Paint plants keep asking us for a palletizing robot arm. Their people still stack full pails by hand, and backs are giving out. We'd sell about 300 a year at a middling price, each complete with a gripper and ready to bolt to the floor. The flange has to carry 180 kg, gripper included. Pails weigh up to 30 kg, measure 264 mm under the rim and 278 mm over it, and arrive in rows of four at 280 mm centres. It should take a whole row at once and keep it level within a degree.

The tool flange should work from 1.5 m to 2.8 m out from the robot's own axis, with pail rims anywhere from 0.5 m to 2 m above the floor, and all the way round, because conveyors and pallets stand on every side. A row every 10 seconds, with a 120° turn each way, keeps up with the fillers. We get 1.8 m square of floor. Plants shift their machines by crane or by forklift, with 150 x 60 mm forks set 1.1 m apart, so keep the lot under 2 tonnes. They have 400 V three-phase good for 8 kW, and air at 0.6 MPa. The pails are lidded and it isn't an explosion zone. If power or air fails, nothing may drop, and an overrun mustn't tear the cables. Some plants will fit their own tools, so use the ISO 9409-1-200-6-M12 tool face.

We build heavy handling machines. There's no money for hardened production tooling at this volume, and our fitters work one shift, so don't give them days of adjusting.

The designer's answer:

**What a row of pails asks of the arm**

Four 30 kg pails leave 60 kg for the gripper; it is planned at about 40 kg. The hard corner of the work space is the top layer at 2.8 m. The claws hold the rim 277 mm below the tool face, and the wrist pivot is 235 mm above that face and 250 mm behind the flange axis. A rim at 2 m therefore puts the pivot 2,512 mm above the floor.

The shoulder is 300 mm forward of the waist axis. The lower arm is 1,250 mm and the forearm 1,400 mm. With the elbow opened to its limit of 160° they span 2,610 mm, which gives 300 + 2,610 + 250 = 3,160 mm of reach.

Bolted straight to the floor, with the shoulder 780 mm up, the pivot would have to be 2,250 mm out and 1,732 mm up from the shoulder: 2,839 mm, too far. A 630 mm pedestal cuts this to 2,505 mm. The tightest fold, 1.5 m out with rims at about 0.9 m, closes the elbow to 42°; its limit is 25°.

**Keeping the heavy drives off the arm**

An elbow motor is the obvious layout. Motor and reducer weigh about 74 kg, and at the elbow they would add 74 × 9.81 × 1.25 = 0.9 kN m to the shoulder. Instead two motors face each other across the shoulder. One swings the lower arm; the other turns a 470 mm crank, whose rod works the forearm's equally long tail.

The price is rod force. At full stretch the lever shrinks to 470 × sin 20° = 161 mm, so load and wrist, about 244 kg together, make the rod pull 244 × 9.81 × 1.4 / 0.161 = 21 kN at rest, and an estimated 50 kN at most in motion. The drive rod is bowed by 125 mm, which at 50 kN adds about 130 MPa of bending. With 13 MPa of direct pull that makes 143, where common ductile iron yields from about 250; fatigue still has to be worked out.

**Keeping pails level without another motor**

A powered tilt axis would have to hold 180 × 9.81 × 0.25 = 440 N m with the load centred under the flange, from a motor at the worst place for weight. Two levelling rods and a plate on the elbow shaft do it passively, so four driven axes suffice: waist, shoulder, crank and flange.

The rear rod's lever is 250 mm with the lower arm upright, but would be only 74 mm at 45° back. The arm's rear stop therefore stands at 30°, where 144 mm are left; the work space needs 21°. The elbow plate also has a deep double-ribbed web on its inner side. The rearmost poses remain this linkage's weak spot.

**Balancing the shoulder**

The payload alone puts 180 × 9.81 × 1.25 = 2.2 kN m on the shoulder; with the arms it is about 5.1. The reducer is rated at 4.9. A counterweight giving 3 kN m at 0.5 m would weigh 610 kg and break the 2 t limit. Two nested springs in a swinging can pull up to 14.3 kN at a 0.21 m lever, or 3.0 kN m. They are long and soft, to limit their stress swing.

**Drives and cycle time**

| Axis | Speed | Rated / peak torque | Demand |
|---|---|---|---|
| Waist | 100°/s | 3.14 / 7.84 kN m | about 7 to accelerate |
| Shoulder | 100°/s | 4.9 / 12.25 kN m | 2.2 at rest, 6.4 accelerating |
| Crank | 110°/s | 4.9 / 12.25 kN m | 3.3 at rest, 7.5 accelerating |
| Flange | 280°/s | 0.59 / 1.48 kN m | about 0.33 to reach speed in 0.3 s |

The loaded waist at full reach has about 3,000 kg m². With 7 kN m it needs 0.75 s to reach speed, so a 120° turn takes 1.95 s. A top speed of 120°/s would save only 0.1 s per cycle, but bring the waist's end stop 8.0 kJ, more than it takes. A top speed of 150°/s would gain nothing more, as a 120° turn would peak at about 127°/s. Two turns, four vertical moves of about 1 s and 0.8 s for gripping make 8.7 s.

The waist motor stands beside the axis and drives a 134-tooth gear through a 35-tooth pinion, which leaves the hollow reducer free for cables. The load's tilting moment, 180 × 9.81 × 3.16 = 5.6 kN m, is about a quarter of that reducer's 20.6 kN m rating; the arms and acceleration use part of the rest.

**A full circle with a hard stop**

A fixed block holding the 176 mm energy-absorbing stack at 445 mm radius would take 23° from the circle. So a dog on the turntable pushes a slide, which stops 42 mm either side of its middle. A polyurethane buffer takes slow overruns. In a crash a steel tube folds at about 90 kN over 56 mm, absorbing 5 kJ, and buffer and friction take more. Tube and buffer are then renewed.

**Gripping rims that nearly touch**

At 280 mm centres only 2 mm separates the rims, so no finger fits between pails. Suction would hang each pail from its lid. Instead, two jaws per pail close from the sides of the row. Steel claws reach 6 mm under the rim, and a rubber pad clamps it.

Each 50 mm cylinder, less its 16 mm rod, pulls 0.6 × 1,762 = 1,057 N. A pail in a full-speed swing pushes outwards with 30 × 1.75² × 3.2 = 290 N. If the flange starts to turn at the same time, at 16 rad/s², the end pail adds 30 × 16 × 0.56 = 270 N. Short carriages on a profile rail keep weight and twist off the cylinder. The valves return to shut without current, and a check valve traps the air. Every motor has a spring-applied brake.

**Cast, welded and turned pieces**

At 300 a year, patterns pay and dies don't. Base, turntable, lower arm, crank and drive rod are sand-cast ductile iron, mostly with 1.5 to 2° of draft, and with 3 mm on machined faces. A welded lower arm would need its box, hubs and lugs jigged and then machined anyway.

Forearm, elbow plate, levelling rods and wrist housing are A356 aluminium. The forearm, with 11 mm walls, is about 42 kg; in iron it would gain nearly 70 kg. Hatches and hub openings carry the cores of the hollow arms.

The pedestal is a 480 × 10 mm S235 tube on four diagonal beams, faced after welding. The fork brackets are welded S355, and the gripper frame 6061 aluminium. Bearing pins and shafts are turned from tempered 42CrMo4 and ground. The waist gears are hobbed last in tempered steel, so no quench warps the teeth.

**Pivots, bought parts and cables**

The arm and rod pivots use pairs of tapered roller bearings, with 65 mm bores at the elbow, 50 mm at the wrist and 35 mm in the rod eyes. Spacers faced to length set the elbow's preload, so the fitter only tightens a nut. Servos, cycloidal reducers, bearings, cylinders, guides and valves are bought.

Ten lines and an earth wire rise through a 90 mm bore and twist with the waist. Along the arms a conduit has 1,350 mm between clips, where the open elbow needs 1,270 mm; the rest rolls as a bight in the forearm.

**Assembly and service**

Base, waist reducer and turntable go on the pedestal first. Crank and lower arm are joined, lowered between the cheeks, and held by reducers pushed in from both sides. Balancer, forearm, drive rod, wrist, levelling rods and gripper follow. The harness goes in before cable clamp, hatch covers and connector plate are closed. A 10 mm pin through reamed holes zeroes each axis. Pivots have grease plugs, and hatches give access to the conduit clips.

**Check against the brief**

- Payload 180 kg: the drives' peak torques suffice by these sums. The waist's continuous load is missed at full reach: 3 s at 7 kN m in each 10 s make 7 × √0.3 = 3.8 kN m, over the rated 3.14. Gentler ramps or a larger reducer have to be worked out. The structure is to be tested. At 45° back the elbow plate would have little fatigue margin for continuous work. With the rear stop at 30°, the rear rod pulls 10.5 × 74 / 144 = 5.4 kN at most instead of 10.5; that also shuts out the worst tilt.
- Work space and full circle: met; the far top corner takes 2,505 of the arms' 2,610 mm, the tightest fold is 42° against a limit of 25°, and the waist turns 360°.
- Four pails at 280 mm centres: met; the load rating leaves 35 kg for each.
- Level within 1°: to be tested. Estimated tilt is 0.35° at the rear stop, 30° back, which is beyond what the work space needs; at 45° it would be 1.3°. The row's middle hangs 140 mm beside the flange axis, which adds up to 120 × 9.81 × 0.14 = 165 N m of tilting moment.
- 10 s cycle: 8.7 s estimated with the waist at 100°/s, to be tested; gentler ramps would use some of the 1.3 s left.
- Floor space: met, 1.6 m square of the 1.8 m allowed. Each foot takes two M20 anchors, whose load is yet to be calculated.
- Under 2 t: about 1,600 kg estimated; to be weighed.
- Forks: met for fit, as the pockets are 235 × 95 mm inside, at 1,090 mm centres; strength and balance in a lift are to be tested.
- Crane: missed. The loops are below much of the weight, so even with a spreader beam and a steadying sling the robot could turn over on the hook. The turntable needs lifting eyes above the centre of gravity, which has to be worked out for the folded arm, as have the eyes' places and strength. Until then the loops mustn't carry the robot.
- 8 kW: missed in short peaks. With the waist at 100°/s, two 5.6 kJ swings per cycle average 1.3 kW, but short peaks go above 8 kW. The cabinet needs a supply unit held to 8 kW, with capacitors that cover the rest; their size and cost have to be worked out.
- Nothing drops: the arms' brakes hold 44 × 180 = 7.9 kN m, against 3.3 at most at rest. Trapped air keeps the claws shut; holding time to be tested.
- Overrun: missed at the flange, which has no hard stop, so only the controller keeps it from tearing the gripper's lines. It needs a dog and a sliding stop like the waist's, which cut its two turns to about one. They have to be worked out for 330 × 4.89 × 0.3 / 2 = 240 J from the loaded gripper, and for the rotor's share. Elsewhere to be tested. The waist stop takes an estimated 6.9 kJ. At 120°/s the arm would bring it 6.6 kJ, and rotor and gears 1.4 more. A safety function in the drive therefore holds the waist to 100°/s, which leaves 8.0 × (100/120)² = 5.6 kJ in all and costs 0.1 s per cycle. It also cuts the torque as soon as the waist lags, or the motor would push on into the stop with up to 7.84 kN m.
- Tool face: met, with six M12 on a 200 mm circle, a 125 mm pilot bore and a 12 mm dowel.
- Middling price: not costed.
- No days of adjusting: not shown. The elbow's nut only clamps, but the wrist and six rod eyes get their preload from their nuts; the fitters' hours must be added up.

**Open points**

The model that follows is still without these changes:

- Holding up its release: lifting eyes, flange stop and the waist's ramps or reducer.
- Due before the first robot is connected: the cabinet's supply unit and capacitors.

design.py (build123d, millimetres) builds the pieces and their assembly, and ends with product, the parts list, where each made piece names the folder of its shop programs. Its other words: bodies: what moves as one, the first standing still; joins: how the copies of a body hold; joints: a tree, each at 0 in the pose drawn; stops: copies that meet at the end of a range; loops: pins that close a linkage; couples: gears, screws, belts and cables; followers: pushed along until they touch; springs: their two ends; cables: drawn only; order: each copy with the way it comes from, and how far; show: about six seconds of the product at work; stands: false if it is held, hung or bolted down; mounted: what a wall, door or bench holds; pushed: stays until it is moved on; yearly: how many are made in a year; spec: the ratings, loads, sizes and flows of such a product; drives: what moves each axis; tools: tool points with their payload. Part 1 of 6:

FILE: design.py
"""Four-axis palletizing robot, 180 kg, on its pedestal, with a gripper for four pails.

Each link is drawn about its own pivot: x forward or along the link, y to the robot's left, z up.
"""

import math
from collections import defaultdict, namedtuple
from functools import cache

from build123d import *


# ---- Axes and links
SHOULDER_X, SHOULDER_Z = 300, 780
LOWER_ARM, FOREARM, CRANK = 1250, 1400, 470
REAR_LEVER, FRONT_LEVER = (-250, 145), (410, 300)  # sides of the two levelling parallelograms
TOOL_X, TOOL_Z = 250, -235
WAIST_TURN, LEAN, DROOP = 14, 29, 37
LEAN_RANGE, DROOP_RANGE, ELBOW_RANGE = (-30, 85), (-20, 115), (25, 160)  # 3160 of reach and 3020 of lift
PAYLOAD, GRIPPER_KG = 180, 40  # the gripper is part of the rated load, which leaves 35 kg for each pail

# ---- Shop sizes
STOCK, DRAFT, BORING = 3, 1.5, 0.5  # machining stock and draft of the castings, and what a drill leaves for the boring head
SLIP, RUN, PRESS = 0.03, 0.05, 0.08  # taken off, or added to, a shaft in an H7 bore
RING_PRESS, CUP_PRESS, SEAL_PRESS = 0.02, 0.06, 0.2  # a bearing on its shaft (k6), a cup in its seat (R7), a seal's rubber rim
EDGE = 0.5  # the chamfer on machined rims that a hand meets
PITCH = {3: 0.5, 4: 0.7, 5: 0.8, 6: 1, 8: 1.25, 10: 1.5, 12: 1.75, 16: 2, 20: 2.5}
CLEARANCE = {3: 3.4, 4: 4.5, 5: 5.5, 6: 6.6, 8: 9, 10: 11, 12: 13.5, 16: 17.5, 20: 22}
HEAD = {3: 5.5, 4: 7, 5: 8.5, 6: 10, 8: 13, 10: 16, 12: 18, 16: 24}
COUNTERBORE = {5: 10, 6: 11, 8: 15, 10: 18, 12: 20, 16: 26}
FIXTURE_HOLE = 9  # the castings are screwed to the machine table through these
PLUG, PLUG_PITCH, PLUG_LENGTH, GREASE_WAY = 8, 1, 8, 6  # grease plugs, DIN 906
WASHER_T, LOCK_NUT = 1.6, {4: (7, 3.2, 5), 6: (10, 5.2, 7), 20: (30, 18, 24)}  # ISO 7089 M6; ISO 10511: flats, hexagon, height


def circle(d, count, first=0):
    """Points evenly spaced on a pitch circle."""
    return [polar(d / 2, first + 360 * k / count) for k in range(count)]


def polar(r, angle):
    return r * math.cos(math.radians(angle)), r * math.sin(math.radians(angle))


def corners(a, b, x=0, y=0):
    return [(x + i * a / 2, y + j * b / 2) for i, j in ((1, 1), (-1, 1), (-1, -1), (1, -1))]


# ---- Pedestal
PEDESTAL = 630
TOP_PLATE, TOP_PLATE_T = 770, 22  # as faced on the welded pedestal
TOP_FIXTURE = circle(660, 4)  # sunk screws hold it while it is faced
COLUMN, COLUMN_WALL = 480, 10
SOLE, SOLE_T = 640, 12
FLOOR_BEAM, FLOOR_BEAM_WALL, FLOOR_REACH = 80, 5, 1000
BRACE, BRACE_WALL, BRACE_SLOPE, BRACE_TOP = 60, 4, 40, 288
FOOT_PAD, FOOT_PAD_AT, ANCHOR_HOLES = (160, 220), 940, [(0, 78), (0, -78)]
SOLE_HOLE, VENT = 200, 6
KNEE, KNEE_T = [(190, 130), (222, 130), (480, 32)], 8  # half of the plate that takes the waist's torque from the column into a floor beam
BRACE_RISE = PEDESTAL - TOP_PLATE_T - SOLE_T - FLOOR_BEAM
BRACE_LENGTH = BRACE_RISE / math.sin(math.radians(BRACE_SLOPE))

# ---- Base
FOOT, FOOT_TOP, FOOT_SEAT = 720, 38, 36
FOOT_BOLTS = corners(640, 540) + corners(540, 640)
FOOT_PADS, FOOT_PAD_SIDE = corners(570, 570), 130
FOOT_DOWELS = corners(500, 500)[::2]
BASE_DRUM, BASE_DRUM_TOP, BASE_NECK, BASE_NECK_TOP, BASE_WALL = 550, 165, 456, 188, 16
WAIST_SEAT, BASE_DECK = 180, 143  # faces above and below the carrier screws
BOX_BACK, BOX_FRONT, BOX_WIDTH, BOX_TOP, BOX_OPENING, BOX_MIDDLE = -500, -358, 260, 320, (190, 240), 165
BASE_FIXTURE = circle(660, 2, 90) + circle(660, 2, 30) + circle(660, 2, -30)
BASE_GASKET, GASKET_T, GASKET_SPACER = (540, 580), 4.5, (6.4, 10, 3)  # self-adhesive foam, squeezed by a third: foot pads and spacers stop it there
DRAIN, DRAIN_OUTLET = (0, -64), (75, 25)  # old grease leaves the waist by a hose to the connector plate
PANEL, PANEL_T = (244, 294), 4  # connector plate
BOX_WALL, BASE_EARTH, PANEL_EARTH, TERMINAL_T, TERMINAL_REACH, TERMINAL_BARREL = 20, (0, 230), (-75, 40), 0.8, 20, 8  # earth screws
PANEL_SCREWS = corners(220, 270) + [(110, 0), (-110, 0)]
Socket = namedtuple("Socket", "at length cutout screws")  # heavy-duty connectors of two sizes, so that neither hood goes on the other's socket
POWER_SOCKET, SIGNAL_SOCKET = SOCKETS = Socket((-50, -45), 93, (35, 86), corners(32, 103)), Socket((50, -45), 73, (35, 65), corners(32, 83))  # 16B and 10B
AIR_INLET, AIR_THREAD, PLUG_THREAD, FITTING_PITCH = (0, 25), 12, 25, 1.5
UNION, UNION_PITCH, UNION_FLATS, UNION_ENDS = 16, 1, 19, (-22, 14)  # bulkhead unions, which take a tube at each end
BOARD, BOARD_AT, BOARD_T, BOARD_HOLES, STANDOFF = (100, 60), (0, 80), 1.6, corners(90, 50), (4.2, 16)
HOLDER_HOLES = [(-23.25, -6), (23.25, -18)]  # of the AA cell holder, Keystone 2460
SWITCH, SWITCH_AT, SWITCH_SCREWS = (40, 26, 12), (-373, 0), [(-12, 8), (-12, -8)]  # 3 from the cam strip, and below the dog
GLAND_AT, ZERO_LUG_TOP = (-455, 265), 276  # the gland is in the left wall of the box
BASE_CLIP, BASE_CLIP_AT = 40, (-215, 100)  # a lined clip under the roof takes the harness's twist off the connectors

# ---- Fork brackets
FORK_PAD, FORK_PADS, FORK_SEAT, FORK_SCREWS = (90, 78), corners(380, 632), 41, [(x, 336) for x in (-196, -166, 166, 196)]
FORK_FOOT, FORK_FOOT_Y, FORK_FOOT_T = (490, 150), 351, 25
FORK_X, FORK_WEB_T, FORK_POST_T, FORK_POST_TOP = 228, 20, 15, 275
POCKET, POCKET_WALL, POCKET_LENGTH, POCKET_Y, POCKET_Z = (260, 120), 12.5, 60, 545, 180
FORK_WEB, FORK_THROAT = [(282, 66), (432, 66), (665, 164), (665, 180), (400, 180), (400, 120), (282, 92)], 25
TIE, TIE_AT, WEB_HOLE = 20, (445, 105), (500, 140, 30)
LOOP_WIRE, LOOP_RADIUS, LOOP_LEG, LOOP_BEND, LOOP_Y = 16, 32, 42, 144, 595

# ---- Bought drives. The motors have the standard 180 and 130 flanges. The reducers are of the RV kind, with sizes and
# ratios near the catalogue's, to be checked against the supplier's drawing
Servo = namedtuple("Servo", "square spigot pitch screw flange body length shaft reach key lead torque peak")
MAIN_SERVO = Servo(176, 114.3, 200, 12, 18, 208, 255, 35, 79, 10, 192, 35, 88)
WRIST_SERVO = Servo(130, 110, 145, 8, 12, 165, 200, 22, 55, 6, 90, 11.5, 29)
SERVO_SPIGOT, SERVO_SHOULDER, SERVO_SEAM = 4, 8, 1
Reducer = namedtuple("Reducer", "body flange flange_from flange_to length output hollow pitch screws screw output_pitch output_screw dowel ratio torque peak moment")
WAIST_REDUCER = Reducer(420, 480, 30, 110, 125, 350, 150, 454, 16, 12, 270, 16, (-150, 0), 35.6, 3140, 7840, 20600)
SHOULDER_REDUCER = Reducer(284, 325, 75, 100, 113, 230, 50, 304, 16, 12, 186, 16, (-98, 0), 180, 4900, 12250, 11000)  # rated as the RV-500N, which has this flange
WRIST_REDUCER = Reducer(160, 190, 10, 28, 78, 124, 35, 175, 12, 8, 96, 10, (-52, 0), 64, 780, 1960, 2150)
CASE_LIFT, EFFICIENCY = 10, 0.8
DOWEL, TOOL_DOWEL, BASE_DOWEL = (10, 20, 10), (12, 24, 14), (16, 40, 16)  # diameter, length, and how deep it is pressed in; the last two are ISO 2338
DOWEL_PRESS, DOWEL_LAND, DOWEL_WAIST = 0.02, 1.5, 7  # a carrier's dowel has a p6 shank and a diamond head, which leaves the centring to the register: its hole may lie 0.17 nearer or further out

# ---- Zeroing: a pin goes through two reamed holes across each axis, with waist and flange straight and the forearm level
ZERO_PIN, ZERO_LEAN, ZERO_LUG = 10, -30, (32, 20)
ZERO_WAIST, ZERO_CHEEK, ZERO_FLANGE = (317, 192), (196, 210), (114, 210)  # radius and angle

# ---- Waist gearing and cable tube
MODULE, GEAR_TEETH, PINION_TEETH, BACKLASH = 3, 134, 35, 0.15  # hobbed last, in steel that is already tempered, so that no quench warps the teeth
GEAR_Z, GEAR_T, GEAR_BORE, GEAR_SCREWS = 350, 20, 140, circle(168, 8)
GEAR_WINDOWS, GEAR_WINDOW = circle(284, 8, 22.5), 70
WAIST_MOTOR_Y, WAIST_MOTOR_Z = -MODULE * (GEAR_TEETH + PINION_TEETH) / 2, 428
PINION_FACE, PINION_HUB, PINION_LENGTH, PINION_WASHER, KEYWAY = 26, 56, 73, (50, 5), 20.8
TUBE, TUBE_BORE, TUBE_COLLAR, TUBE_TOP = 100, 90, 106, 408
TUBE_SEAL, WAIST_MOTOR_SEAL = (TUBE, 120, 12), (43, 60, 8)  # they close the gear room at the tube and at the motor's shaft, with their lips towards the grease
TUBE_TIP, TUBE_LEAD = 94.5, 5  # the lead-in for the seal's lip, by ISO 6194-1
BUNDLE, BUNDLE_PLACES = (8, 8, 14, 8, 8, 8, 14, 8, 14, 10), circle(60, 10)  # ten lines, free to twist over the metre between the base's clip and the clamp
GROMMET, GROMMET_T, GROMMET_SLIT, CLAMP_T, CLAMP_SCREWS = 166, 10, 1, 3, [polar(73, a) for a in (54, 126, -126, -54)]
CLAMP_SPACER = (6.4, 10, 8)  # it stops the grommet's squeeze at 20%

# ---- Turntable
TABLE_Z = WAIST_SEAT + WAIST_REDUCER.flange_to
RIM, RIM_TOP, DRUM, DECK, COLLAR_TOP = 670, 313, 560, 400, 412
GEAR_ROOM, GEAR_ROOM_FLOOR, GEAR_ROOM_ROOF = 524, 325, 382
FEED_PAD, FEED_PAD_AT = 130, polar(280, -55)  # thickens the drum's wall inwards, so that the right cheek is fed while it freezes
CHEEK, CHEEK_IN, CHEEK_OUT, CHEEK_BACK, APRON_TOP = 370, 195, 295, 110, 595
BOWL = [(385, -200, 268, -268, 268, 2.2), (430, -170, 312, -280, 280, 2.6), (510, -120, 378, -287, 287, 3.6),
        (595, -80, 440, -288, 288, 5), (680, -60, 458, -288, 288, 6), (780, -60, 466, -288, 288, 6)]  # height, back, front, right, left, fullness
CHEEK_WINDOW = [(350, 578), (155, 628), (155, 428)]
POST = [(305, 10, 112, 240, 320, 6), (520, 8, 110, 252, 332, 6), (600, 5, 104, 292, 385, 6), (690, -2, 96, 364, 450, 6),
        (770, -4, 95, 406, 464, 6), (977, 0, 100, 409, 464, 6)]
CAN_Y, TRUNNION = 125, (-315, 775)
CRADLE, CRADLE_Z, CRADLE_BACK, CRADLE_FRONT, CRADLE_WALL = 340, 652, -368, -70, 18
CRADLE_RIBS, CRADLE_RIB_T = [(46, -258, -78), (152, -202, 20)], 30  # where each stands across the deck, and from the drum's wall to where
TRUNNION_IN, TRUNNION_OUT = 140, 170  # the cradle's ears, from the middle of the can
CRANK_WAY = -252  # from here forward the trough's right side is open for the crank
EAR_WEB_BACK, EAR_WEB_FRONT, EAR_WEB_Z = -280, -75, (560, 590, 740)  # braces the right ear against the balancer's pull: heights of its foot, toe and tip
POST_WEB, POST_WEB_T = (546, 645), 20  # carries the left ear on past the post into the cheek: its lower and upper edge
STRIP, STRIP_T, STRIP_SPAN, STRIP_SEAT = (600, 700), 20, 47, 316
STRIP_SCREWS, DOG_SCREWS = [[polar(317, a) for a in angles] for angles in ((-38, 38), range(-20, 21, 8))]
TABLE_FIXTURE = [polar(322, a) for a in (-71, 100, -125, -160)]
TOOLING_PAD, TOOLING_Z = 34, SHOULDER_Z + CHEEK / 2 - 1  # it stands upside down on two pads, which are then cut off the cheeks
TOOLING_PADS = [(SHOULDER_X, side * (CHEEK_IN + CHEEK_OUT) / 2) for side in (1, -1)]
CHEEK_FIXTURE, CRADLE_FIXTURE, POST_FIXTURE = [(132, 460), (132, 640), (372, 585)], (-305, 705), (50, 840)
TABLE_PLUGS, TABLE_EARTH, EARTH_WIRE = [(-150, -110), (110, 110)], [(140, 18), (140, -18)], 7.5  # the earth screws by radius and angle, and wire of 10 mm2
OUTPUT_Y, ARM_LEFT, ARM_RIGHT = 165, 190, -125  # the shoulder reducers' output faces, and the lower arm's hub
COVER_Y, MOTOR_Y = OUTPUT_Y + SHOULDER_REDUCER.flange_to, 320
COVER, COVER_PLUGS, SHOULDER_SEAL = 332, circle(218, 4), (50, 72, 8)

# ---- End stops, each met within 2 degrees past its range
# Polyurethane of 95 Shore A, squeezed by 25 to 30%, takes the 1 kJ that the loaded lower arm or crank has at full speed
ARM_BUFFER, NOSE_BUFFER, DECK_BUFFER, BUFFER_STUD = (80, 125), (63, 80), (80, 80), (12, 10)
PISTON_BUFFER = (36, 80, 160)  # on the balancer's rod: the lower arm's forward stop
ARM_HEEL, CRANK_NOSE, NOSE_REACH, NOSE_RAMP = (-75, 200), (200, 46), 208, 40  # where the buffers are met: along and off the lower arm; radius and angle on the crank
DECK_SEAT, OVERRUN = (-48, -121, 450), 0.5  # under the crank's bridge
ABUTMENTS = [(84, [(0, -44), (0, 44), (-30, 44), (-55, 24), (-140, 24), (-140, -24), (-55, -24), (-30, -44)]), (64, [(0, 33), (-34, 33), (-115, -118), (-50, -160), (40, -120), (0, -42)])]  # width, and outline about the seat
# Two more on the lower arm's back keep the arms apart: the crank's ear meets one as the elbow shuts, the forearm's tail the other as it opens
CRANK_BUFFER, TAIL_BUFFER, ELBOW_BUFFER_Y, ELBOW_BUFFER_SHIFT = (80, 80), (80, 50), -48, 10
# A dog on the cam strip pushes a slide to and fro, flank on flank, so that the waist has all of its 360 degrees. The slide carries a buffer and a crush tube
# between thrust plates, which end their travel in a pocket of the base and in the window of a frame above it. The buffer takes a slow overrun. In a crash the tube
# folds at 90 kN (115 at first) over 56 mm, which with buffer and friction takes the 5.6 kJ of the loaded waist, its rotor and gears at full speed and reach; both are then renewed
DOG, DOG_T, DOG_SPAN, DOG_REACH, TOOTH = (600, 690), 25, 23, 385, 36
WAIST_BUFFER, CRUSH_TUBE, THRUST_PLATE, THRUST_PLATE_T = (50, 60), (51, 2.6, 80), 65, 12
STOP_X, STOP_Z, STOP_T, STOP_RAIL, STOP_TIP, STOP_TRAVEL, STOP_PLAY = -445, STRIP_SEAT + STRIP_T, 25, 24, -355, 42, 0.5
STOP_STACK, STOP_WINDOW = 3 * THRUST_PLATE_T + CRUSH_TUBE[2] + WAIST_BUFFER[1], THRUST_PLATE + STOP_PLAY
STOP_Y, STOP_FLOOR = -(TOOTH + STOP_STACK) / 2, STOP_Z + (STOP_T - THRUST_PLATE) / 2
STOP_PAD, STOP_PAD_FRONT, STOP_LEDGE, STOP_FRAME_T, STOP_LID_T = 340, -397, 40, 20, 6
STOP_LEDGE_X, STOP_LEDGE_Z = STOP_X - (STOP_WINDOW + STOP_LEDGE) / 2 - STOP_RAIL - STOP_PLAY, STOP_Z + STOP_T + 2 * STOP_PLAY
STOP_SCREWS, STOP_KNEE = [(STOP_LEDGE_X, STOP_Y + 65 * k) for k in range(-2, 3)], (100, 290)  # the knee under the pad's overhang: where it starts and ends

# ---- Pivots: pairs of tapered roller bearings, each with its slotted nut
Pivot = namedtuple("Pivot", "bore outside width cup cage track nut nut_t pitch washer tab flange flange_t screws screw")  # cup: its width; cage: the bore that clears it
ROD_PIVOT = Pivot(35, 62, 18, 14, 59, 45, 52, 8, 1.5, 57, 6, 84, 12, circle(66, 4, 45), 6)  # 32007, KM7, MB7
WRIST_PIVOT = Pivot(50, 80, 20, 15.5, 77, 62, 70, 11, 1.5, 74, 6, 120, 12, circle(96, 6), 6)  # 32010, KM10, MB10
ELBOW_PIVOT = Pivot(65, 100, 23, 17.5, 97, 80, 85, 12, 2, 92, 8, 135, 14, circle(110, 6), 8)  # 32013, KM13, MB13
TAB_WASHER_T, TAB_DEPTH, TAB_SLOT, OUTER_TABS = 1.5, 2.5, 5.5, 13
EYE, EYE_WIDTH, EYE_SEAL, EYE_SHOULDER, EYE_SPACER = 96, 54, (45, 55, 7), 8, 6
EYE_STACK = EYE_SHOULDER + 2 * ROD_PIVOT.width + EYE_SPACER
EYE_CUP, PLATE_CUP = [pivot.width - pivot.cup for pivot in (ROD_PIVOT, ELBOW_PIVOT)]  # from a cone's large face to its cup
SPACER_WAY, SPACER_GROOVE = 3, 1.5  # grease passes round and through the spacer between two cups
EYE_CAP, EYE_CAP_T, EYE_RING_T, EYE_SCREWS, EYE_ORING = 88, 12, 9, circle(75, 3), 1.5
EYE_CROWN = (50, 5)  # the raised middle of the cap
EYE_CORE, LUG_CORE = 46, 36  # holes as cast
LUG, EYE_GAP = 60, 4  # what carries a levelling rod's pin, and the gap to the rod
FORK_EAR, FORK_WIDTH, FORK_FAR_EAR, FORK_NUT_ROOM = 28, 130, 32, 12
FORK_LEFT = -32  # the left face of the forks on crank and forearm
DRIVE_ROD_Y, REAR_ROD_Y, UPPER_ROD_Y = FORK_LEFT - FORK_EAR - EYE_GAP - EYE_WIDTH / 2, 376, 156
LUG_FACE = EYE_WIDTH / 2 + EYE_GAP + LUG  # from the middle of a levelling rod to the flange of its pin
ELBOW_IN, ELBOW_OUT, ELBOW_HUB, ELBOW_SEAT, ELBOW_SEAL = 97, 138, 92, 57, (80, 100, 10)
PLATE_IN, PLATE_SEAT, PLATE_OUT, PLATE_SPACER, PLATE_SEAL = 150, 162, 238, 25, (80, 95, 8)
PLATE_STACK = PLATE_SEAT + 2 * ELBOW_PIVOT.width + PLATE_SPACER  # the plate's pair stands back to back, with its load centres 70 apart
CONE_SPACER = (65.2, 74)  # one between the cones of each pair on the elbow shaft, faced to suit that pair: it sets the preload, and the nut only clamps
ELBOW_CAP, ELBOW_CAP_T, ELBOW_CAP_SCREWS, ELBOW_ORING = 134, 20, circle(119, 6), 2
WRIST_IN, WRIST_OUT, WRIST_HUB, WRIST_SEAT, WRIST_SEAL = 105, 145, 100, 68, (62, 80, 10)
WRIST_CAP, WRIST_CAP_T = 124, 21
STUB_BEARING, STUB_SEAT, STUB_COLLAR = (55, 100, 31), 70, 5  # BS2-2211-2RS: sealed spherical rollers, with play for the error between the two reducers' axes
STUB_FLANGE, STUB_SHOULDER = (78, 3), 63.5  # the collar's two steps: one bears on the crank, the other on the inner ring, clear of the seal
BOND = 0.08  # its outer ring finds its place in the bore; a slow retaining compound sets only after both reducers are bolted up
STUB_CLIP, PIN_CLIP = (55, 52, 2), (30, 28.6, 1.5)  # DIN 471: shaft, groove, thickness

# ---- Links. Rows are: place along the link, minus its upper edge, minus its lower edge, right, left, fullness, parting
ARM = [(-168, -168, 168, -120, 184, 7, 0), (20, -160, 168, -120, 184, 7, 0), (140, -110, 168, -120, 178, 8, 0), (240, -74, 170, -118, 156, 8, 0),
       (340, -50, 170, -112, 126, 9, 0), (450, -38, 168, -105, 106, 10, 0), (700, -33, 162, -101, 101, 10, 0), (880, -33, 154, -102, 102, 10, 0),
       (960, -33, 149, -113, 113, 10, 0), (1060, -42, 149, -132, 132, 10, 0), (1170, -62, 128, -135, 135, 10, 0), (1338, -88, 88, -134, 134, 10, 0)]
ARM_ROOM = [(-150, -150, 150, -95, 128, 6, 0), (20, -143, 153, -95, 128, 6, 0), (140, -95, 155, -102, 135, 7, 0), (240, -60, 157, -104, 135, 7, 0),
            (340, -37, 157, -99, 112, 8, 0), (450, -25, 155, -92, 93, 9, 0), (700, -20, 149, -88, 88, 9, 0), (880, -20, 141, -89, 89, 9, 0),
            (1090, -26, 133, -110, 110, 9, 0)]
ARM_HUB, ARM_EAR, ARM_SLOT, ARM_SLOT_END, ARM_WALL = 336, 176, 76, 85, 14
ARM_WINDOW = (-58, 60, 64, 110)  # where the slot in the hub widens to the left: middle, length and width
NOTCH = [(880, 45), (985, 88), (1015, ELBOW_IN), (1360, ELBOW_IN)]  # the forearm folds into it
NOTCH_FROM, NOTCH_SLOPE, NOTCH_END = (880, -160), 41, 1098
GUARD, GUARD_T, GUARD_HOLE, GUARD_SCREWS = [(22, 42), (135, 78), (285, 86)], 3, (205, 110, 64), [(45, 28), (45, -28), (265, 62), (265, -62)]
ARM_HATCH, ARM_BUMP, ARM_FIXTURE = (625, 41), 865, [(470, -60), (800, -60), (1150, -35)]
HATCH, HATCH_T, HATCH_WINDOW, HATCH_SCREWS = (200, 110), 2, (140, 64), corners(172, 84)
CLIP, CLIP_BAND, CLIP_WIDTH = 28, 2, 15  # lined clips on the two hatch covers hold a corrugated conduit, which is free between them
ARM_LINES = circle(14, 5, 180)  # the lines to the wrist, and the earth wire, in the conduit
# Each link is bonded to the next. Earth screws and their seats get no paint and no thread locker, and a serrated washer bites the metal
ARM_EARTH, BEAM_EARTH, WRIST_EARTH, EARTH_PAIR, BOND_WIRE, SERRATED = (635, -138), (630, 144), (164, 20), [(-12, 0), (12, 0)], 5, (6.4, 11, 0.7)
SPRING_ARM, SPRING_PHASE, SPRING_LUG, SPRING_GAP, SPRING_LUG_T = 210, 10, 70, 38, 28  # the spring pulls straight at 10 degrees of lean
SPRING_PIN = polar(SPRING_ARM, 90 + SPRING_PHASE)
SPRING_BOSS, SPRING_SPOT, SPRING_SEAT, SPRING_PLAY = 37, 42, 100, 0.2  # bosses on the lugs are spot-faced for the rod end's ball, and for the circlip this far from the pin's head
CRANK_HUB, CRANK_EAR, CRANK_BRIDGE = 330, 116, [(-400, -82, 30), (-305, -78, 34)]
CRANK_FIXTURE = [(-215, 55), (-215, -60), (-330, 35)]
BEAM = [(-528, -58, 58, -160, -34, 7, -97), (-400, -82, 56, -160, -34, 7, -97), (-290, -125, 12, -152, -15, 7, -84), (-170, -168, -4, -106, 50, 8, -28),
        (-60, -190, 20, -88, 84, 9, 0), (40, -195, 20, -86, 86, 10, 0), (160, -192, -5, -82, 82, 11, 0), (300, -186, -30, -78, 78, 11, 0),
        (600, -169, -31, -74, 74, 11, 0), (850, -147, -24, -71, 71, 11, 0), (930, -139, -6, -70, 70, 11, 0), (1090, -120, -1, -72, 72, 11, 0),
        (1200, -104, 14, -82, 82, 11, 0), (1300, -87, 38, -94, 94, 11, 0), (1462, -62, 62, -97, 97, 11, 0)]
BEAM_WALL, BEAM_HUB, BEAM_NOSE, BEAM_RIBS = 11, 144, 112, [(610, 179), (1025, 138)]
BEAM_CHEEK = [(-20, 165), (360, 76), (210, 38), (40, -5)]
BEAM_HATCH, BEAM_INLET, BEAM_OUTLET = (630, 25), (185, 190, 70), (1312, 110, 56)
BEAM_FIXTURE = [(-90, 120), (450, 110), (1130, 58)]
BOW, BOW_FROM, BOW_TO = 125, 290, 1030
DRIVE_ROD = [(0, -38, 38, -22, 22, 5, 0), (60, -64, 20, -23, 23, 5, 0), (BOW_FROM - 60, -BOW - 24, -BOW + 62, -25, 25, 5, 0),
             (BOW_FROM + 20, -BOW - 41, -BOW + 41, -25, 25, 5, 0), (BOW_TO - 20, -BOW - 41, -BOW + 41, -25, 25, 5, 0),
             (BOW_TO + 50, -BOW - 24, -BOW + 68, -25, 25, 5, 0), (1190, -74, 16, -23, 23, 5, 0), (LOWER_ARM, -38, 38, -22, 22, 5, 0)]
REAR_ROD = [(0, -36, 36, -22, 22, 4, 0), (110, -29, 29, -21, 21, 4, 0), (625, -28, 28, -21, 21, 4, 0), (1140, -29, 29, -21, 21, 4, 0), (LOWER_ARM, -36, 36, -22, 22, 4, 0)]
UPPER_ROD = [(0, -34, 36, -20, 20, 6, 0), (90, -27, 38, -18, 18, 6, 0), (620, -23, 36, -18, 18, 6, 0), (710, -17, 46, -18, 18, 6, 0),
             (1040, -18, 48, -18, 18, 6, 0), (1110, -23, 42, -18, 18, 6, 0), (1310, -28, 40, -18, 18, 6, 0), (FOREARM, -34, 36, -20, 20, 6, 0)]
PLATE_HUB, PLATE_WEB, PLATE_SWEEP, PLATE_RIB, PLATE_HOLE = 146, (195, 226), (-80, -190, 108), 16, (100, 185, 24)
PLATE_PAD, PLATE_PAD_LENGTH = [(-24, 222), (38, 236), (22, 258), (-18, 248)], 100  # a pad across the top of the rib
PLATE_NECK, PLATE_ARM, PLATE_BLEND, PLATE_FIXTURE = 56, 30, 110, [(310, 240), (140, 110), (-150, 120)]
PLATE_BOSS = (22, 220, 250)  # across, face and root: a flat start for the drill at the last fixture hole, on the slope of the inner side
# With the lower arm right back, the rear rod pulls 5.4 kN. On the inner side, a thicker web between two deep ribs takes that from the pin to the hub
PLATE_SPINE, PLATE_SPINE_END, PLATE_SPINE_BLEND = [(120, 200), (45, 153), (-95, 153), (-188, 284), (-260, 300)], (84, 66, 44), 60
SPINE_POCKET, SPINE_FLOOR = [(0, 0, 41), (60, 62, 24), (-165, 113, 27)], [(200, 182), (-98, 182), (-260, 341)]

# ---- Balancer
CAN, CAN_WALL, CAN_BACK, CAN_FRONT, CAN_NOSE, CAN_MOUTH, CAN_BOSS = 230, 9, -285, 215, 265, 196, 136
CAN_FLOOR, CAN_LID, CAN_LID_T, CAN_SCREWS, JACK_SCREWS = 195, 228, 10, circle(212, 8, 22.5), circle(130, 2)
CAN_GUIDE, CAN_GUIDE_END, CAN_PORT, CAN_PLAY = 80, 130, (222, 50), 0.25  # the rod runs in two bushes, with grease between them and a wiper in front
PULL_ROD, PULL_THREAD, PULL_PITCH, ROD_BUSH, TRUNNION_BUSH, WIPER = 35, 30, 2, (35, 39, 30), (35, 39, 20), (35, 45, 7)
PULL_NUT, PULL_ENGAGED = (46, 15), 45  # ISO 8675 M30 x 2
ROD_END = namedtuple("RodEnd", "bore outside width shank reach")(30, 70, 37, 44, 110)
PISTON_T, PISTON_BOSS, PISTON_RECESS, PISTON_AT = 16, 28, (68, 25), 660  # from the rod end's pin to the outer spring's seat
Coil = namedtuple("Coil", "wire outer coils free seat")
# Wound opposite ways, ground, shot-peened and preset; 7.8 to 14.3 kN together. They are long and soft for endurance: by EN 13906-1, with the coils' curvature,
# the shear is 420 MPa at least and about 800 at most, and a reach from 10 to 75 degrees of lean swings it by 285
OUTER_SPRING, INNER_SPRING = Coil(18, 190, 9.5, 680, 0), Coil(14, 148, 12.5, 670, 8)
_pin = polar(SPRING_ARM, 180 + SPRING_PHASE - LEAN)
_pull = SHOULDER_X + _pin[0] - TRUNNION[0], SHOULDER_Z + _pin[1] - TRUNNION[1]
PULL_LENGTH, PULL_TILT = math.hypot(*_pull), math.degrees(math.atan2(_pull[1], _pull[0]))
SPRING_FITTED = CAN_FLOOR - PULL_LENGTH + PISTON_AT

# ---- Wrist
HORN = [(-128, 140, 360, -109, 109, 2.1), (-100, 126, 372, -126, 130, 2.8), (-35, 112, 375, -136, 148, 3.6), (40, 128, 374, -128, 146, 3.8),
        (165, 216, 396, 10, 125, 4), (250, 299, 438, 62, 123, 4), (300, 366, 454, 68, 122, 4)]  # height, back, front, right, left, fullness
BARREL, BARREL_BOTTOM, WRIST_EAR, WRIST_FLOOR, WRIST_TOP = 216, -177, 130, -116, 5
WRIST_OUTPUT, WRIST_MOTOR_Z, WRIST_MOTOR_SEAL = BARREL_BOTTOM - WRIST_REDUCER.flange_to, -95, (35, 50, 8)
WRIST_WELL = (214, 208, 55)  # the motor stands in it
WRIST_PAD, WRIST_PAD_AT = (62, 46), (143, 255, -52)  # a flat pad low on the left side, which runs out into the bulge
WRIST_FIXTURE, HORN_FIXTURE, WRIST_FLOOR_FIXTURE = [(95, -5), (70, -80)], (378, 215), [(x, y) for x in (66, 90) for y in (-75, 0, 75)]
JUNCTION, JUNCTION_AT, JUNCTION_ROOM, JUNCTION_SCREWS = (70, 130, 38), (380, 20, -28), (40, 100, 30), corners(54, 114)
JUNCTION_SOCKET, JUNCTION_AIR = (0, 34), (0, -30)
WRIST_GREASE_Y, WRIST_GREASE_Z, WRIST_GREASE_SPOT = 105, -123, (16, 17)  # fill and vent, on spot faces above the reducer; the drain is below it, in the middle of the tool flange
FLANGE, FLANGE_T, FLANGE_HUB, FLANGE_PILOT, FLANGE_REGISTER = 250, 18, 146, (125, 8), 4
FLANGE_SCREWS, FLANGE_DOWEL = circle(200, 6), (0, 100)  # tool face to ISO 9409-1-200-6-M12
CENTRING_BORE, CENTRING_SEAT, CENTRING_T = 105, 120, 7  # a ring stands this far in the flange's recess, and as far in the adapter

# ---- Gripper, below the tool face
STATIONS, STATION_PITCH = (-1, 0, 1, 2), 280
ADAPTER, ADAPTER_T, ADAPTER_BOLTS, RAIL_SLEEVE = (290, 280), 15, corners(250, 240), 16
RAIL, RAIL_WALL, RAIL_Y, RAIL_FROM, RAIL_TO = (40, 60), 3, 120, -510, 700
CHANNEL, CHANNEL_WALL, CHANNEL_LENGTH = (200, 40), 5, 390
GUSSET, RAIL_HOLE = 52, 22
RAIL_BOTTOM = -ADAPTER_T - RAIL[1]
CHANNEL_BOTTOM = RAIL_BOTTOM - CHANNEL[1]
CYLINDER, CYLINDER_AT, CYLINDER_BORE, CYLINDER_ROD, STROKE = (64, 70, 64), (0, 110), 50, 16, 25  # each pulls in line with its claw
JAW_AXIS = CHANNEL_BOTTOM - CYLINDER[2] / 2
CYLINDER_SCREWS, CYLINDER_PORTS = corners(48, 58), [(0, -22), (0, 22)]
# Cylinders and guide rails are screwed on from below, into nuts that are pressed into the channel before it is welded
CLINCH = {5: (8.7, 2, 6.4), 6: (11, 4, 8.7)}  # self-clinching nuts: body, height, hole
PAIL_SENSOR, PAIL_SENSOR_X, SENSOR_NUT = (18, 1, 55), 55, (24, 4)  # M18 x 1: it looks down at the pail's lid
# Each jaw runs on two short carriages of a size 20 profile rail, which take its weight, twist and pitch off the cylinder
GUIDE, GUIDE_X, GUIDE_GRIP, GUIDE_SCREWS = (20, 300, 15.5), -57, 10, [(0, 60 * k) for k in range(-2, 3)]
CARRIAGE, CARRIAGE_GAP, CARRIAGES, CARRIAGE_SCREWS = (42, 50, 28), 6, (52, 125), [(-16, 0), (16, 0)]
SLIDE, SLIDE_FROM, SLIDE_SCREWS = (45, 25), 40, [(-10.5, 0), (10.5, 0)]
SLIDE_HOLLOW, CHANNEL_HOLE, CHANNEL_HOLES = (19, 102), 46, [(x, -68) for x in (-167, -60, 60, 167)]  # they keep the gripper to its mass
SLIDE_Z = CHANNEL_BOTTOM - CARRIAGE[2] - SLIDE[1] / 2
JAW_Y, JAW_T, JAW_DROP, JAW_POST, JAW_POSTS, JAW_HEAD, JAW_BAR = 178, 15, 145, 26, (0, -100), (-35, 16), (226, 30)
# A pail's rim lies between two claws, 6 under it and 6 over it, and is clamped by the rubber pad between them
PAIL, PAIL_RIM, CLAW_PLAY, PAD_T, PAD_SQUEEZE, PAD_SEAT = 264, 278, 1, 12, 1, 288
# The claws are screwed to a thick back that follows the rim, and stand only 11 out from it
CLAW, CLAW_T, CLAW_DEPTH, CLAW_SCREWS = 180, 5, 14, [(36 * k, 0) for k in (-2, -1, 1, 2)]
CLAW_BOLTS = [(side * x, y) for side in (1, -1) for x, y in ((56, 9), (82, 25))]
CLAW_Z, PAIL_AT = JAW_AXIS - JAW_DROP + JAW_BAR[1] / 2, PAIL_RIM / 2 + CLAW_DEPTH
VALVE, VALVE_BRACKET, VALVE_BRACKET_T, VALVE_Y, VALVE_SCREWS = (35, 22, 90), (60, 120), 3, 222, [(-10, 14), (10, -14)]
VALVES, VALVE_Z = (-420, -140, 140, 420), -140
HUB, HUB_X, HUB_SCREWS = (130, 50, 18), 370, [(57, 11), (-57, -11)]  # distribution box of the valves, switches and sensors
HUB_PORTS, RIVET_NUT = [(16 * k - 40, y) for y in (16, 0, -16) for k in range(6)], (6, 11, 0.8)  # M4: body, length, flange
MANIFOLD, MANIFOLD_PORTS, MANIFOLD_BORE, CHECK_VALVE = (130, 40, 30), (-36, -12, 12, 36), 8, 45  # on the other rail
AIR, AIR_LOW, PRESSURE_SWITCH = 0.6, 0.45, (24, 55)  # MPa as supplied, and at which the switch on the manifold opens; its size


# ---- Work planes, named for the way their face looks
def top(z, x=0, y=0):
    return Plane((x, y, z), (1, 0, 0), (0, 0, 1))


def under(z, x=0, y=0):
    return Plane((x, y, z), (1, 0, 0), (0, 0, -1))


def left(y, x=0, z=0):
    return Plane((x, y, z), (1, 0, 0), (0, 1, 0))


def right(y, x=0, z=0):
    return Plane((x, y, z), (1, 0, 0), (0, -1, 0))


def front(x, y=0, z=0):
    return Plane((x, y, z), (0, 1, 0), (1, 0, 0))


def back(x, y=0, z=0):
    return Plane((x, y, z), (0, -1, 0), (-1, 0, 0))


def radial(r, angle, y=0, x=0, z=0):
    """The face that looks away from a pivot at x, z."""
    (u, v), (i, k) = polar(r, angle), polar(1, angle)
    return Plane((x + u, y, z + v), (0, 1, 0), (i, 0, k))


def flank(side, y, x=0, z=0):
    """The face y out from the middle, on the left (1) or the right (-1)."""
    return left(y, x, z) if side > 0 else right(-y, x, z)


ALONG, UPRIGHT = left(0), Plane((0, 0, 0), (0, 0, 1), (0, 1, 0))  # how the rows of a loft lie
LOW = (Align.CENTER, Align.CENTER, Align.MIN)


# ---- Lofted bodies
def section(x, y0, y1, z0, z1, n, mid, slope):
    """The outline across X at x. n: 2 an ellipse, 8 nearly square. Both halves lean in from mid by slope, the draft."""
    y, half, edges, crowding = (y0 + y1) / 2, (y1 - y0) / 2, [], 0.6
    turns = [k * math.pi / 16 + crowding * math.sin(k * math.pi / 4) / 4 for k in range(17)]  # closer together at the corners
    unit = [polar((abs(math.cos(t)) ** n + abs(math.sin(t)) ** n) ** (-1 / n), math.degrees(t)) for t in turns]
    for high in (z1 - mid, z0 - mid):
        lean = min(slope * abs(high), 0.6 * half)
        ways = [Vector(0, -lean, way * high) * ((1 + crowding) * math.pi / 16) for way in (1, -1)]
        edges.append(Edge.make_spline([Vector(x, y + (half - lean * v) * u, mid + high * v) for u, v in unit], ways, parameters=list(range(17)), scale=False))
    return Wire(edges)


def barrel(row, depth):
    """Rows that close an end with a barrel about the pivot."""
    x, y0, y1, z0, z1, n, mid = row
    y, out = (y0 + y1) / 2, []
    for f in (0.12, 0.2, 0.3, 0.4, 0.5, 0.6, 0.7, 0.8, 0.87, 0.93, 0.97, 0.99, 1):
        fz = 1 - (1 - f) ** 4 * 0.4
        out.append((x + depth * (1 - math.sqrt(1 - f * f)), y + (y0 - y) * f, y + (y1 - y) * f, mid + (z0 - mid) * fz, mid + (z1 - mid) * fz, n, mid))
    return out


def even(rows):
    """Rows at even steps, on curves that pass through the given ones and never overshoot them."""
    steps = [math.hypot(b[0] - a[0], max(abs(v - u) for u, v in zip(a[1:5], b[1:5]))) for a, b in zip(rows, rows[1:])]
    rates = [[(v - u) / h for u, v in zip(a, b)] for a, b, h in zip(rows, rows[1:], steps)]
    slopes = [rates[0], *([2 * p * q / (p + q) if p * q > 0 else 0 for p, q in zip(a, b)] for a, b in zip(rates, rates[1:])), rates[-1]]
    out, count = [], min(max(round(sum(steps) / 35), 14), 56)
    for i in range(count):
        s, k = i * sum(steps) / (count - 1), 0
        while k < len(steps) - 1 and s > steps[k]:
            s, k = s - steps[k], k + 1
        t, h = s / steps[k], steps[k]
        out.append([(1 + 2 * t) * (1 - t) ** 2 * a + t * (1 - t) ** 2 * h * p + t * t * (3 - 2 * t) * b + t * t * (t - 1) * h * q
                    for a, b, p, q in zip(rows[k], rows[k + 1], slopes[k], slopes[k + 1])])
    return out


def body(rows, at=ALONG, wall=0, start=0, end=0, draft=2):
    """A smooth solid through rows, or with wall the room inside it. start, end: the radius of a barrel that closes that end."""
    rows = [(r[0], r[1] + wall, r[2] - wall, r[3] + wall, r[4] - wall, r[5], r[6] if len(r) > 6 else (r[3] + r[4]) / 2) for r in rows]
    if start:
        rows = barrel(rows[0], start) + rows[1:]
    if end:
        rows = rows[:-1] + barrel(rows[-1], -end)[::-1]
    rows = even(rows)
    near = [(rows[max(k - 1, 0)], rows[min(k + 1, len(rows) - 1)]) for k in range(len(rows))]
    steep = [min(math.hypot(1, max(abs(b[1] - a[1]), abs(b[2] - a[2])) / (b[0] - a[0])), 4) for a, b in near]
    return Solid.make_loft([at * section(*r, math.tan(math.radians(draft)) * s) for r, s in zip(rows, steep)])


# ---- Sketches and plain features, for use inside a BuildPart
def outline(points, radius=0, only=None):
    """A polygon with all, or only some, of its corners rounded."""
    with BuildSketch() as sketch:
        Polygon(*points, align=None)
        if radius:
            fillet([v for v in sketch.vertices() if not only or any(math.dist((v.X, v.Y), p) < 0.01 for p in only)], radius)
    return sketch.sketch


def belt(*wheels):
    """The outline that a belt takes round circles (x, y, r), given anticlockwise."""
    pairs = list(zip(wheels, wheels[1:] + wheels[:1]))
    ways = [math.degrees(math.atan2(b[1] - a[1], b[0] - a[0]) - math.acos((a[2] - b[2]) / math.dist(a[:2], b[:2]))) for a, b in pairs]
    touch = lambda w, way: Vector(w[:2]) + Vector(polar(w[2], way))
    with BuildSketch() as sketch:
        with BuildLine():
            for (a, b), way, onward in zip(pairs, ways, ways[1:] + ways[:1]):
                Line(touch(a, way), touch(b, way))
                ThreePointArc(touch(b, way), touch(b, way + (onward - way) % 360 / 2), touch(b, onward))
        make_face()
    return sketch.sketch


def oblong(length, width, radius, at=((0, 0),)):
    with BuildSketch() as sketch:
        with Locations(*at):
            if radius >= width / 2:
                SlotOverall(length, width)
            else:
                RectangleRounded(length, width, radius)
    return sketch.sketch


def prism(sketch, on, length, mode=Mode.ADD, taper=0):
    """Extrudes a sketch from a plane, along its normal."""
    extrude(on * sketch, amount=abs(length), dir=on.z_dir * math.copysign(1, length), taper=taper, mode=mode)


def revolved(profile, on=Plane.XY, mode=Mode.ADD, radius=0):
    """Revolves (diameter, height) points about a plane's normal; radius rounds the corners off the axis."""
    with BuildSketch(Plane(on.origin, on.x_dir, -on.y_dir)) as sketch:
        Polygon(*[(d / 2, z) for d, z in profile], align=None)
        if radius:
            fillet([v for v in sketch.vertices() if v.X > 0], radius)
    revolve(sketch.sketch, Axis(on.origin, on.z_dir), mode=mode)


def disc(on, d, length, at=((0, 0),), mode=Mode.ADD):
    with BuildSketch() as sketch:
        with Locations(*at):
            Circle(d / 2)
    prism(sketch.sketch, on, length, mode)


def boss(on, d, below, above):
    """A cast boss, d across at the parting plane on and drafted both ways from it."""
    lean = 2 * math.tan(math.radians(DRAFT))
    ends = [(d - lean * abs(z), z) for z in sorted({below, above, min(max(0, below), above)})]
    revolved([(0, below), *ends, (0, above)], on)


def block(xs, ys, zs, mode=Mode.ADD, radius=0):
    """A block between limits, with rounded edges."""
    with BuildPart() as piece:
        with Locations((sum(xs) / 2, sum(ys) / 2, sum(zs) / 2)):
            Box(*(abs(b - a) for a, b in (xs, ys, zs)))
        if radius:
            fillet(piece.edges(), radius)
    add(piece.part, mode=mode)


def broken(profile, edge):
    """A (diameter, height) profile, anticlockwise, with its outside corners chamfered."""
    points, out = [Vector(d / 2, z) for d, z in profile], []
    for a, b, c in zip(points[-1:] + points, points, points[1:] + points[:1]):
        size = min(edge, (b - a).length / 3, (c - b).length / 3)
        sharp = b.X > 0 and (b - a).normalized().cross((c - b).normalized()).Z > 0.9
        out += [b + (a - b).normalized() * size, b + (c - b).normalized() * size] if sharp else [b]
    return [(round(2 * p.X, 3), round(p.Y, 3)) for p in out]


def stepped(outside, inside=None):
    """The profile of steps (d, from, to) that rise along the axis, less the steps of a bore."""
    inside = inside or [(0, outside[0][1], outside[-1][2])]
    return [(d, z) for d, *ends in outside for z in ends] + [(d, z) for d, *ends in inside for z in ends][::-1]


# ---- Machined features. Each is cut from the piece and noted in cuts, from which its programs are written
Cut = namedtuple("Cut", "kind name on at size")
cuts = []


def cut_with(profile, on, at):
    with BuildPart() as cutter:
        revolved(profile)
    with Locations(*[on.location * Pos(x, y) for x, y in at]):
        add(cutter.part, mode=Mode.SUBTRACT)


def turned(outside, inside=None, edge=0.8, thread=None):
    """A turned body with lead-in chamfers. thread: (d, pitch, from, to)."""
    profile = broken(stepped(outside, inside), edge)
    revolved(profile)
    cuts.append(Cut("turn", "", Plane.XY, [(0, 0)], dict(profile=profile, threads=thread or [])))


def sheet(sketch, thickness):
    """A flat blank."""
    prism(sketch, top(0), thickness)
    cuts.append(Cut("sheet", "", Plane.XY, [(0, 0)], dict(sketch=sketch, thickness=thickness)))


def sawn(section, start, end, bevel=0):
    """A length of bar, tube or channel along x; bevel slants both ends."""
    kind, wall, extra = section["type"], section.get("wall"), 100 * bool(bevel)
    with BuildSketch() as sketch:
        if "d" in section:
            Circle(section["d"] / 2)
            if wall:
                Circle(section["d"] / 2 - wall, mode=Mode.SUBTRACT)
        elif kind == "rect":
            Rectangle(section["w"], section["h"])
        elif kind == "box":
            RectangleRounded(section["w"], section["h"], section["r"])
            RectangleRounded(section["w"] - 2 * wall, section["h"] - 2 * wall, section["r"] - wall, mode=Mode.SUBTRACT)
        else:
            Rectangle(section["w"], section["h"], align=(Align.CENTER, Align.MIN))
            with Locations((0, wall)):
                Rectangle(section["w"] - 2 * wall, section["h"], align=(Align.CENTER, Align.MIN), mode=Mode.SUBTRACT)
    prism(sketch.sketch, front(start - extra), end - start + 2 * extra)
    for x, keep in ((start, Keep.TOP), (end, Keep.BOTTOM)) if bevel else ():
        split(bisect_by=Plane((x, 0, 0), (0, 1, 0), (polar(1, bevel)[0], 0, -polar(1, bevel)[1])), keep=keep)
    cuts.append(Cut("saw", "", Plane.XY, [(0, 0)], dict(section=section, start=start, end=end, bevel=bevel)))


def holes(at, d):
    """Holes in a sketch."""
    with Locations(*at):
        Circle(d / 2, mode=Mode.SUBTRACT)


def toothed(teeth):
    """The outline of an involute spur gear, with a tooth on +x."""
    pitch, base = MODULE * teeth / 2, MODULE * teeth / 2 * math.cos(math.radians(20))
    roll = lambda r: math.degrees(math.tan(a := math.acos(min(base / r, 1))) - a)
    half = lambda r: 90 / teeth - math.degrees(BACKLASH / 2 / pitch) + roll(pitch) - roll(r)
    root, foot, tip = pitch - 1.25 * MODULE, pitch - MODULE, pitch + MODULE
    edges = []
    for k in range(teeth):
        at = lambda r, side, tooth=k: polar(r, 360 * tooth / teeth + side * half(r))
        edges += [Edge.make_line(at(root, -1), at(foot, -1)), Edge.make_three_point_arc(at(foot, -1), at(pitch, -1), at(tip, -1)),
                  Edge.make_three_point_arc(at(tip, -1), at(tip, 0), at(tip, 1)), Edge.make_three_point_arc(at(tip, 1), at(pitch, 1), at(foot, 1)),
                  Edge.make_line(at(foot, 1), at(root, 1)), Edge.make_line(at(root, 1), at(root, -1, k + 1))]
    return Face(Wire(edges))


def faced(name, on, d, inner=0, at=((0, 0),), high=STOCK):
    cut_with([(inner, 0), (d, 0), (d, high + 2), (inner, high + 2)], on, at)
    cuts.append(Cut("face", name, on, list(at), dict(d=d, inner=inner, high=high)))

def milled(name, on, length, width, depth=STOCK, at=((0, 0),), radius=10):
    """A flat or pocket whose floor is the plane on."""
    prism(oblong(length, width, radius, at), on, depth + 2, Mode.SUBTRACT)
    cuts.append(Cut("pocket", name, on, list(at), dict(length=length, width=width, depth=depth, radius=radius)))


def skimmed(name, on, length, width):
    """A whole face, milled down to the plane on."""
    prism(outline(corners(length + 2, width + 2)), on, STOCK + 2, Mode.SUBTRACT)
    cuts.append(Cut("skim", name, on, [(0, 0)], dict(length=length, width=width)))


def eased(name, on, room=2.5):
    """Breaks the rim of the face that lies on a plane, round its origin. room: how far below the face the cutter's point may run."""
    flats = [face for face in faces().filter_by(GeomType.PLANE) if face.is_coplanar(on)]
    rim = min(flats, key=lambda face: (face.center() - on.origin).length).outer_wire()
    chamfer(rim.edges(), EDGE)
    cuts.append(Cut("rim", name, on, [(0, 0)], dict(wire=rim, room=room)))


def countersunk(name, on, at, d):
    """Breaks the mouths of large holes."""
    cut_with([(0, -EDGE), (d, -EDGE), (d + 2 * EDGE, 0), (0, 0)], on, at)
    cuts.append(Cut("countersink", name, on, list(at), dict(d=d)))


def back_faced(name, on, bore, d, levels):
    """Spot faces that a disc cutter reaches through a bore: it clears d across between two depths below the plane on."""
    disc(on.offset(-levels[0]), d, levels[0] - levels[1], mode=Mode.SUBTRACT)
    cuts.append(Cut("back_face", name, on, [(0, 0)], dict(bore=bore, d=d, levels=levels)))


def bored(name, on, d, depth, rough=0, edge=1, fit=True, through=False, at=((0, 0),)):
    """A bore with a lead-in, H7 if it is a fit. rough: the hole that is there before."""
    depth += through / 2
    mouth = [(d, -edge), (d + 2 * edge, 0)] if edge else [(d, 0)]
    cut_with([(0, -depth), (d, -depth), *mouth, (0, 0)], on, at)
    cuts.append(Cut("bore", name, on, list(at), dict(d=d, depth=depth, rough=rough, edge=edge, fit=fit, through=through)))


def drill_point(d, jig):
    return d / 2 / math.tan(math.radians(59 if jig else 70))


def drilled(name, on, at, d, depth, jig=False, ream=False, above=0):
    """Holes of full diameter to depth; on the mill the drill goes 1 further than the reamer. above: how far the metal may stand over the plane."""
    end = [(d - 0.2, -depth - 1), (d - 0.2, -depth)] * (ream and not jig) + [(d, -depth)]
    cut_with([(0, end[0][1] - drill_point(end[0][0], jig)), *end, (d, above), (0, above)], on, at)
    cuts.append(Cut("drill", name, on, list(at), dict(d=d, depth=depth, jig=jig, ream=ream, above=above)))


def tapped(name, on, at, d, depth, pitch=None, jig=False, above=0):
    pitch = pitch or PITCH[d]
    core, deep = round(d - pitch + 0.01, 1), depth + 3 * pitch
    cut_with([(0, -deep - drill_point(core, jig)), (core, -deep), (core, -depth), (d, -depth), (d, above), (0, above)], on, at)
    cuts.append(Cut("tap", name, on, list(at), dict(d=d, pitch=pitch, core=core, depth=depth, deep=deep, jig=jig, above=above)))


def counterbored(name, on, at, screw, thick, sunk=None):
    """Holes for ISO 4762 screws whose heads lie below the face."""
    sunk = sunk or screw + 0.5
    drilled(name, on, at, CLEARANCE[screw], thick + 1)
    cut_with([(0, -sunk), (COUNTERBORE[screw], -sunk), (COUNTERBORE[screw], 0), (0, 0)], on, at)
    cuts.append(Cut("counterbore", name, on, list(at), dict(d=COUNTERBORE[screw], depth=sunk)))


def grease_port(on, depth, way=GREASE_WAY, above=0):
    """A plug's thread, in which a nipple is put to grease, and the way on from it."""
    tapped("grease plug", on.offset(above), [(0, 0)], PLUG, PLUG_LENGTH + 2 + above, PLUG_PITCH, jig=True)
    drilled("grease way", on.offset(above), [(0, 0)], way, depth + above, jig=True)


def zero_hole(on, depth, at=(0, 0)):
    drilled("zero pin", on, [at], ZERO_PIN, depth, jig=True, ream=True)


def fixture_holes(on, at, depth):
    drilled("fixture holes", on, at, FIXTURE_HOLE, depth, jig=True)


def cross_holes(at, y, depth):
    """Fixture holes in line through both sides of a link."""
    fixture_holes(left(y), [(x, -z) for x, z in at], depth)
    fixture_holes(right(-y), at, depth)


def output_screws(reducer):
    """Three groups of three, through the carrier's posts."""
    return [polar(reducer.output_pitch / 2, post + a) for post in (0, 120, 240) for a in (-23, 0, 23)]


def case_screws(reducer):
    return circle(reducer.pitch, reducer.screws, 180 / reducer.screws)


def servo_screws(servo):
    return circle(servo.pitch, 4, 45)


def clip_screw(clip):
    """How far a clip's screw lies beside its middle."""
    return clip / 2 + 9


# ---- Base
DRAIN_FACE, EARTH_FACE, BASE_CLIP_FACE = under(BASE_DECK, *DRAIN), back(BOX_FRONT - BOX_WALL, *BASE_EARTH), under(BASE_CLIP_AT[1], BASE_CLIP_AT[0])
GLAND_FACE, STOP_BACK, STOP_END = left(BOX_WIDTH / 2, *GLAND_AT), STOP_LEDGE_X - STOP_LEDGE / 2, STOP_Y - STOP_PAD / 2
STOP_RELIEFS = corners(STOP_WINDOW - 6, STOP_STACK + 2 * STOP_TRAVEL - 6)  # they clear the pocket's corners for the thrust plates


@cache
def base_casting():
    with BuildPart() as base:
        prism(oblong(FOOT, FOOT, 40), top(STOCK), FOOT_TOP - STOCK, taper=DRAFT)
        fillet(base.edges().group_by(Axis.Z)[-1], 6)
        for x, y in FOOT_PADS:
            prism(oblong(FOOT_PAD_SIDE, FOOT_PAD_SIDE, 30), under(STOCK, x, y), 2 * STOCK, taper=5)
        for x, y in FORK_PADS:
            prism(oblong(*FORK_PAD, 10), top(FOOT_TOP - 6, x, y), FORK_SEAT + STOCK - FOOT_TOP + 6, taper=3)
        revolved([(0, 20), (BASE_DRUM + 40, 20), (BASE_DRUM + 40, FOOT_TOP - 6), (BASE_DRUM + 8, FOOT_TOP + 8), (BASE_DRUM, BASE_DRUM_TOP), (BASE_NECK + 4, BASE_DRUM_TOP),
                  (BASE_NECK, BASE_NECK_TOP + STOCK), (0, BASE_NECK_TOP + STOCK)], radius=5)
        # Connector box, on a tunnel from the drum
        block((BOX_BACK, BOX_FRONT), (-BOX_WIDTH / 2, BOX_WIDTH / 2), (STOCK, BOX_TOP), radius=7)
        block((BOX_FRONT - 30, -200), (-BOX_WIDTH / 2 + 2, BOX_WIDTH / 2 - 2), (STOCK + 4, BASE_DRUM_TOP - 8), radius=12)
        # Pad of the waist's stop, with a ledge behind it and a knee under its right end
        prism(oblong(STOP_PAD_FRONT - STOP_BACK, STOP_PAD, 14), top(STOP_FLOOR, (STOP_PAD_FRONT + STOP_BACK) / 2, STOP_Y), STOP_Z + STOCK - STOP_FLOOR)
        prism(oblong(STOP_LEDGE + STOCK, STOP_PAD, 14), top(STOP_Z, STOP_LEDGE_X + STOCK / 2, STOP_Y), STOP_LEDGE_Z + STOCK - STOP_Z)
        wall, depth, near, far = -BOX_WIDTH / 2, STOP_PAD_FRONT - BOX_BACK, STOP_END + STOP_PAD - 14, STOP_END + 14
        knee = [(wall + 10, STOP_KNEE[0]), (near + 44, STOP_KNEE[0]), (near + 44, BOX_TOP - 1), (near, STOP_Z - 2), (far, STOP_Z - 2), (far, STOP_KNEE[1])]
        prism(outline(knee), front(BOX_BACK), depth)
        prism(outline([(wall - 2, STOP_KNEE[0] - 20), (wall - 2, STOP_KNEE[1]), (STOP_END - 20, STOP_KNEE[1])], 10), front(BOX_BACK + BOX_WALL), depth - 2 * BOX_WALL, Mode.SUBTRACT)
        x, y = polar(*ZERO_WAIST)
        prism(belt((x, y, ZERO_LUG[0] / 2), (BOX_FRONT - 20, y, ZERO_LUG[0] - 8)), top(ZERO_LUG_TOP), -ZERO_LUG[1])
        add(base_room(), mode=Mode.SUBTRACT)
        revolved([(0, WAIST_SEAT + STOCK), (WAIST_REDUCER.output - 2 * STOCK - 2, WAIST_SEAT + STOCK), (WAIST_REDUCER.output - 2 * STOCK, BASE_NECK_TOP + 10),
                  (0, BASE_NECK_TOP + 10)], mode=Mode.SUBTRACT)
    return base.part


@cache
def base_room():
    inside, roof = BASE_DRUM - 2 * BASE_WALL, BASE_DRUM_TOP - BASE_WALL
    with BuildPart() as room:
        revolved([(0, -30), (inside + 6, -30), (inside, roof), (340, roof), (320, BASE_DECK - STOCK), (0, BASE_DECK - STOCK)], radius=6)
        disc(top(BASE_DECK - 10), TUBE - 2 * STOCK, WAIST_SEAT - BASE_DECK + 20)
        for angle in (0, 60, 120, 240, 300):
            rib = Plane((0, 0, 0), (*polar(1, angle), 0), (*polar(1, angle - 90), 0))
            prism(outline([(280, 30), (280, 170), (190, 170), (190, 140), (245, 30)]), rib.offset(-7), 14, Mode.SUBTRACT)
        block((BOX_BACK + BASE_WALL, BOX_FRONT - BOX_WALL), (BOX_WALL - BOX_WIDTH / 2, BOX_WIDTH / 2 - BOX_WALL), (STOCK + BOX_WALL, STOP_FLOOR - BASE_WALL), radius=18)
        block((BOX_FRONT - 60, -190), (-BOX_WIDTH / 2 + 22, BOX_WIDTH / 2 - 22), (STOCK + 20, BASE_DRUM_TOP - 24), radius=12)
        prism(oblong(30, BASE_CLIP + 20, 10, [(0, BASE_CLIP / 2 - 5)]), BASE_CLIP_FACE, -60, Mode.SUBTRACT)
        prism(oblong(*BOX_OPENING, 12), back(BOX_BACK + 40, 0, BOX_MIDDLE), 60)
    return room.part
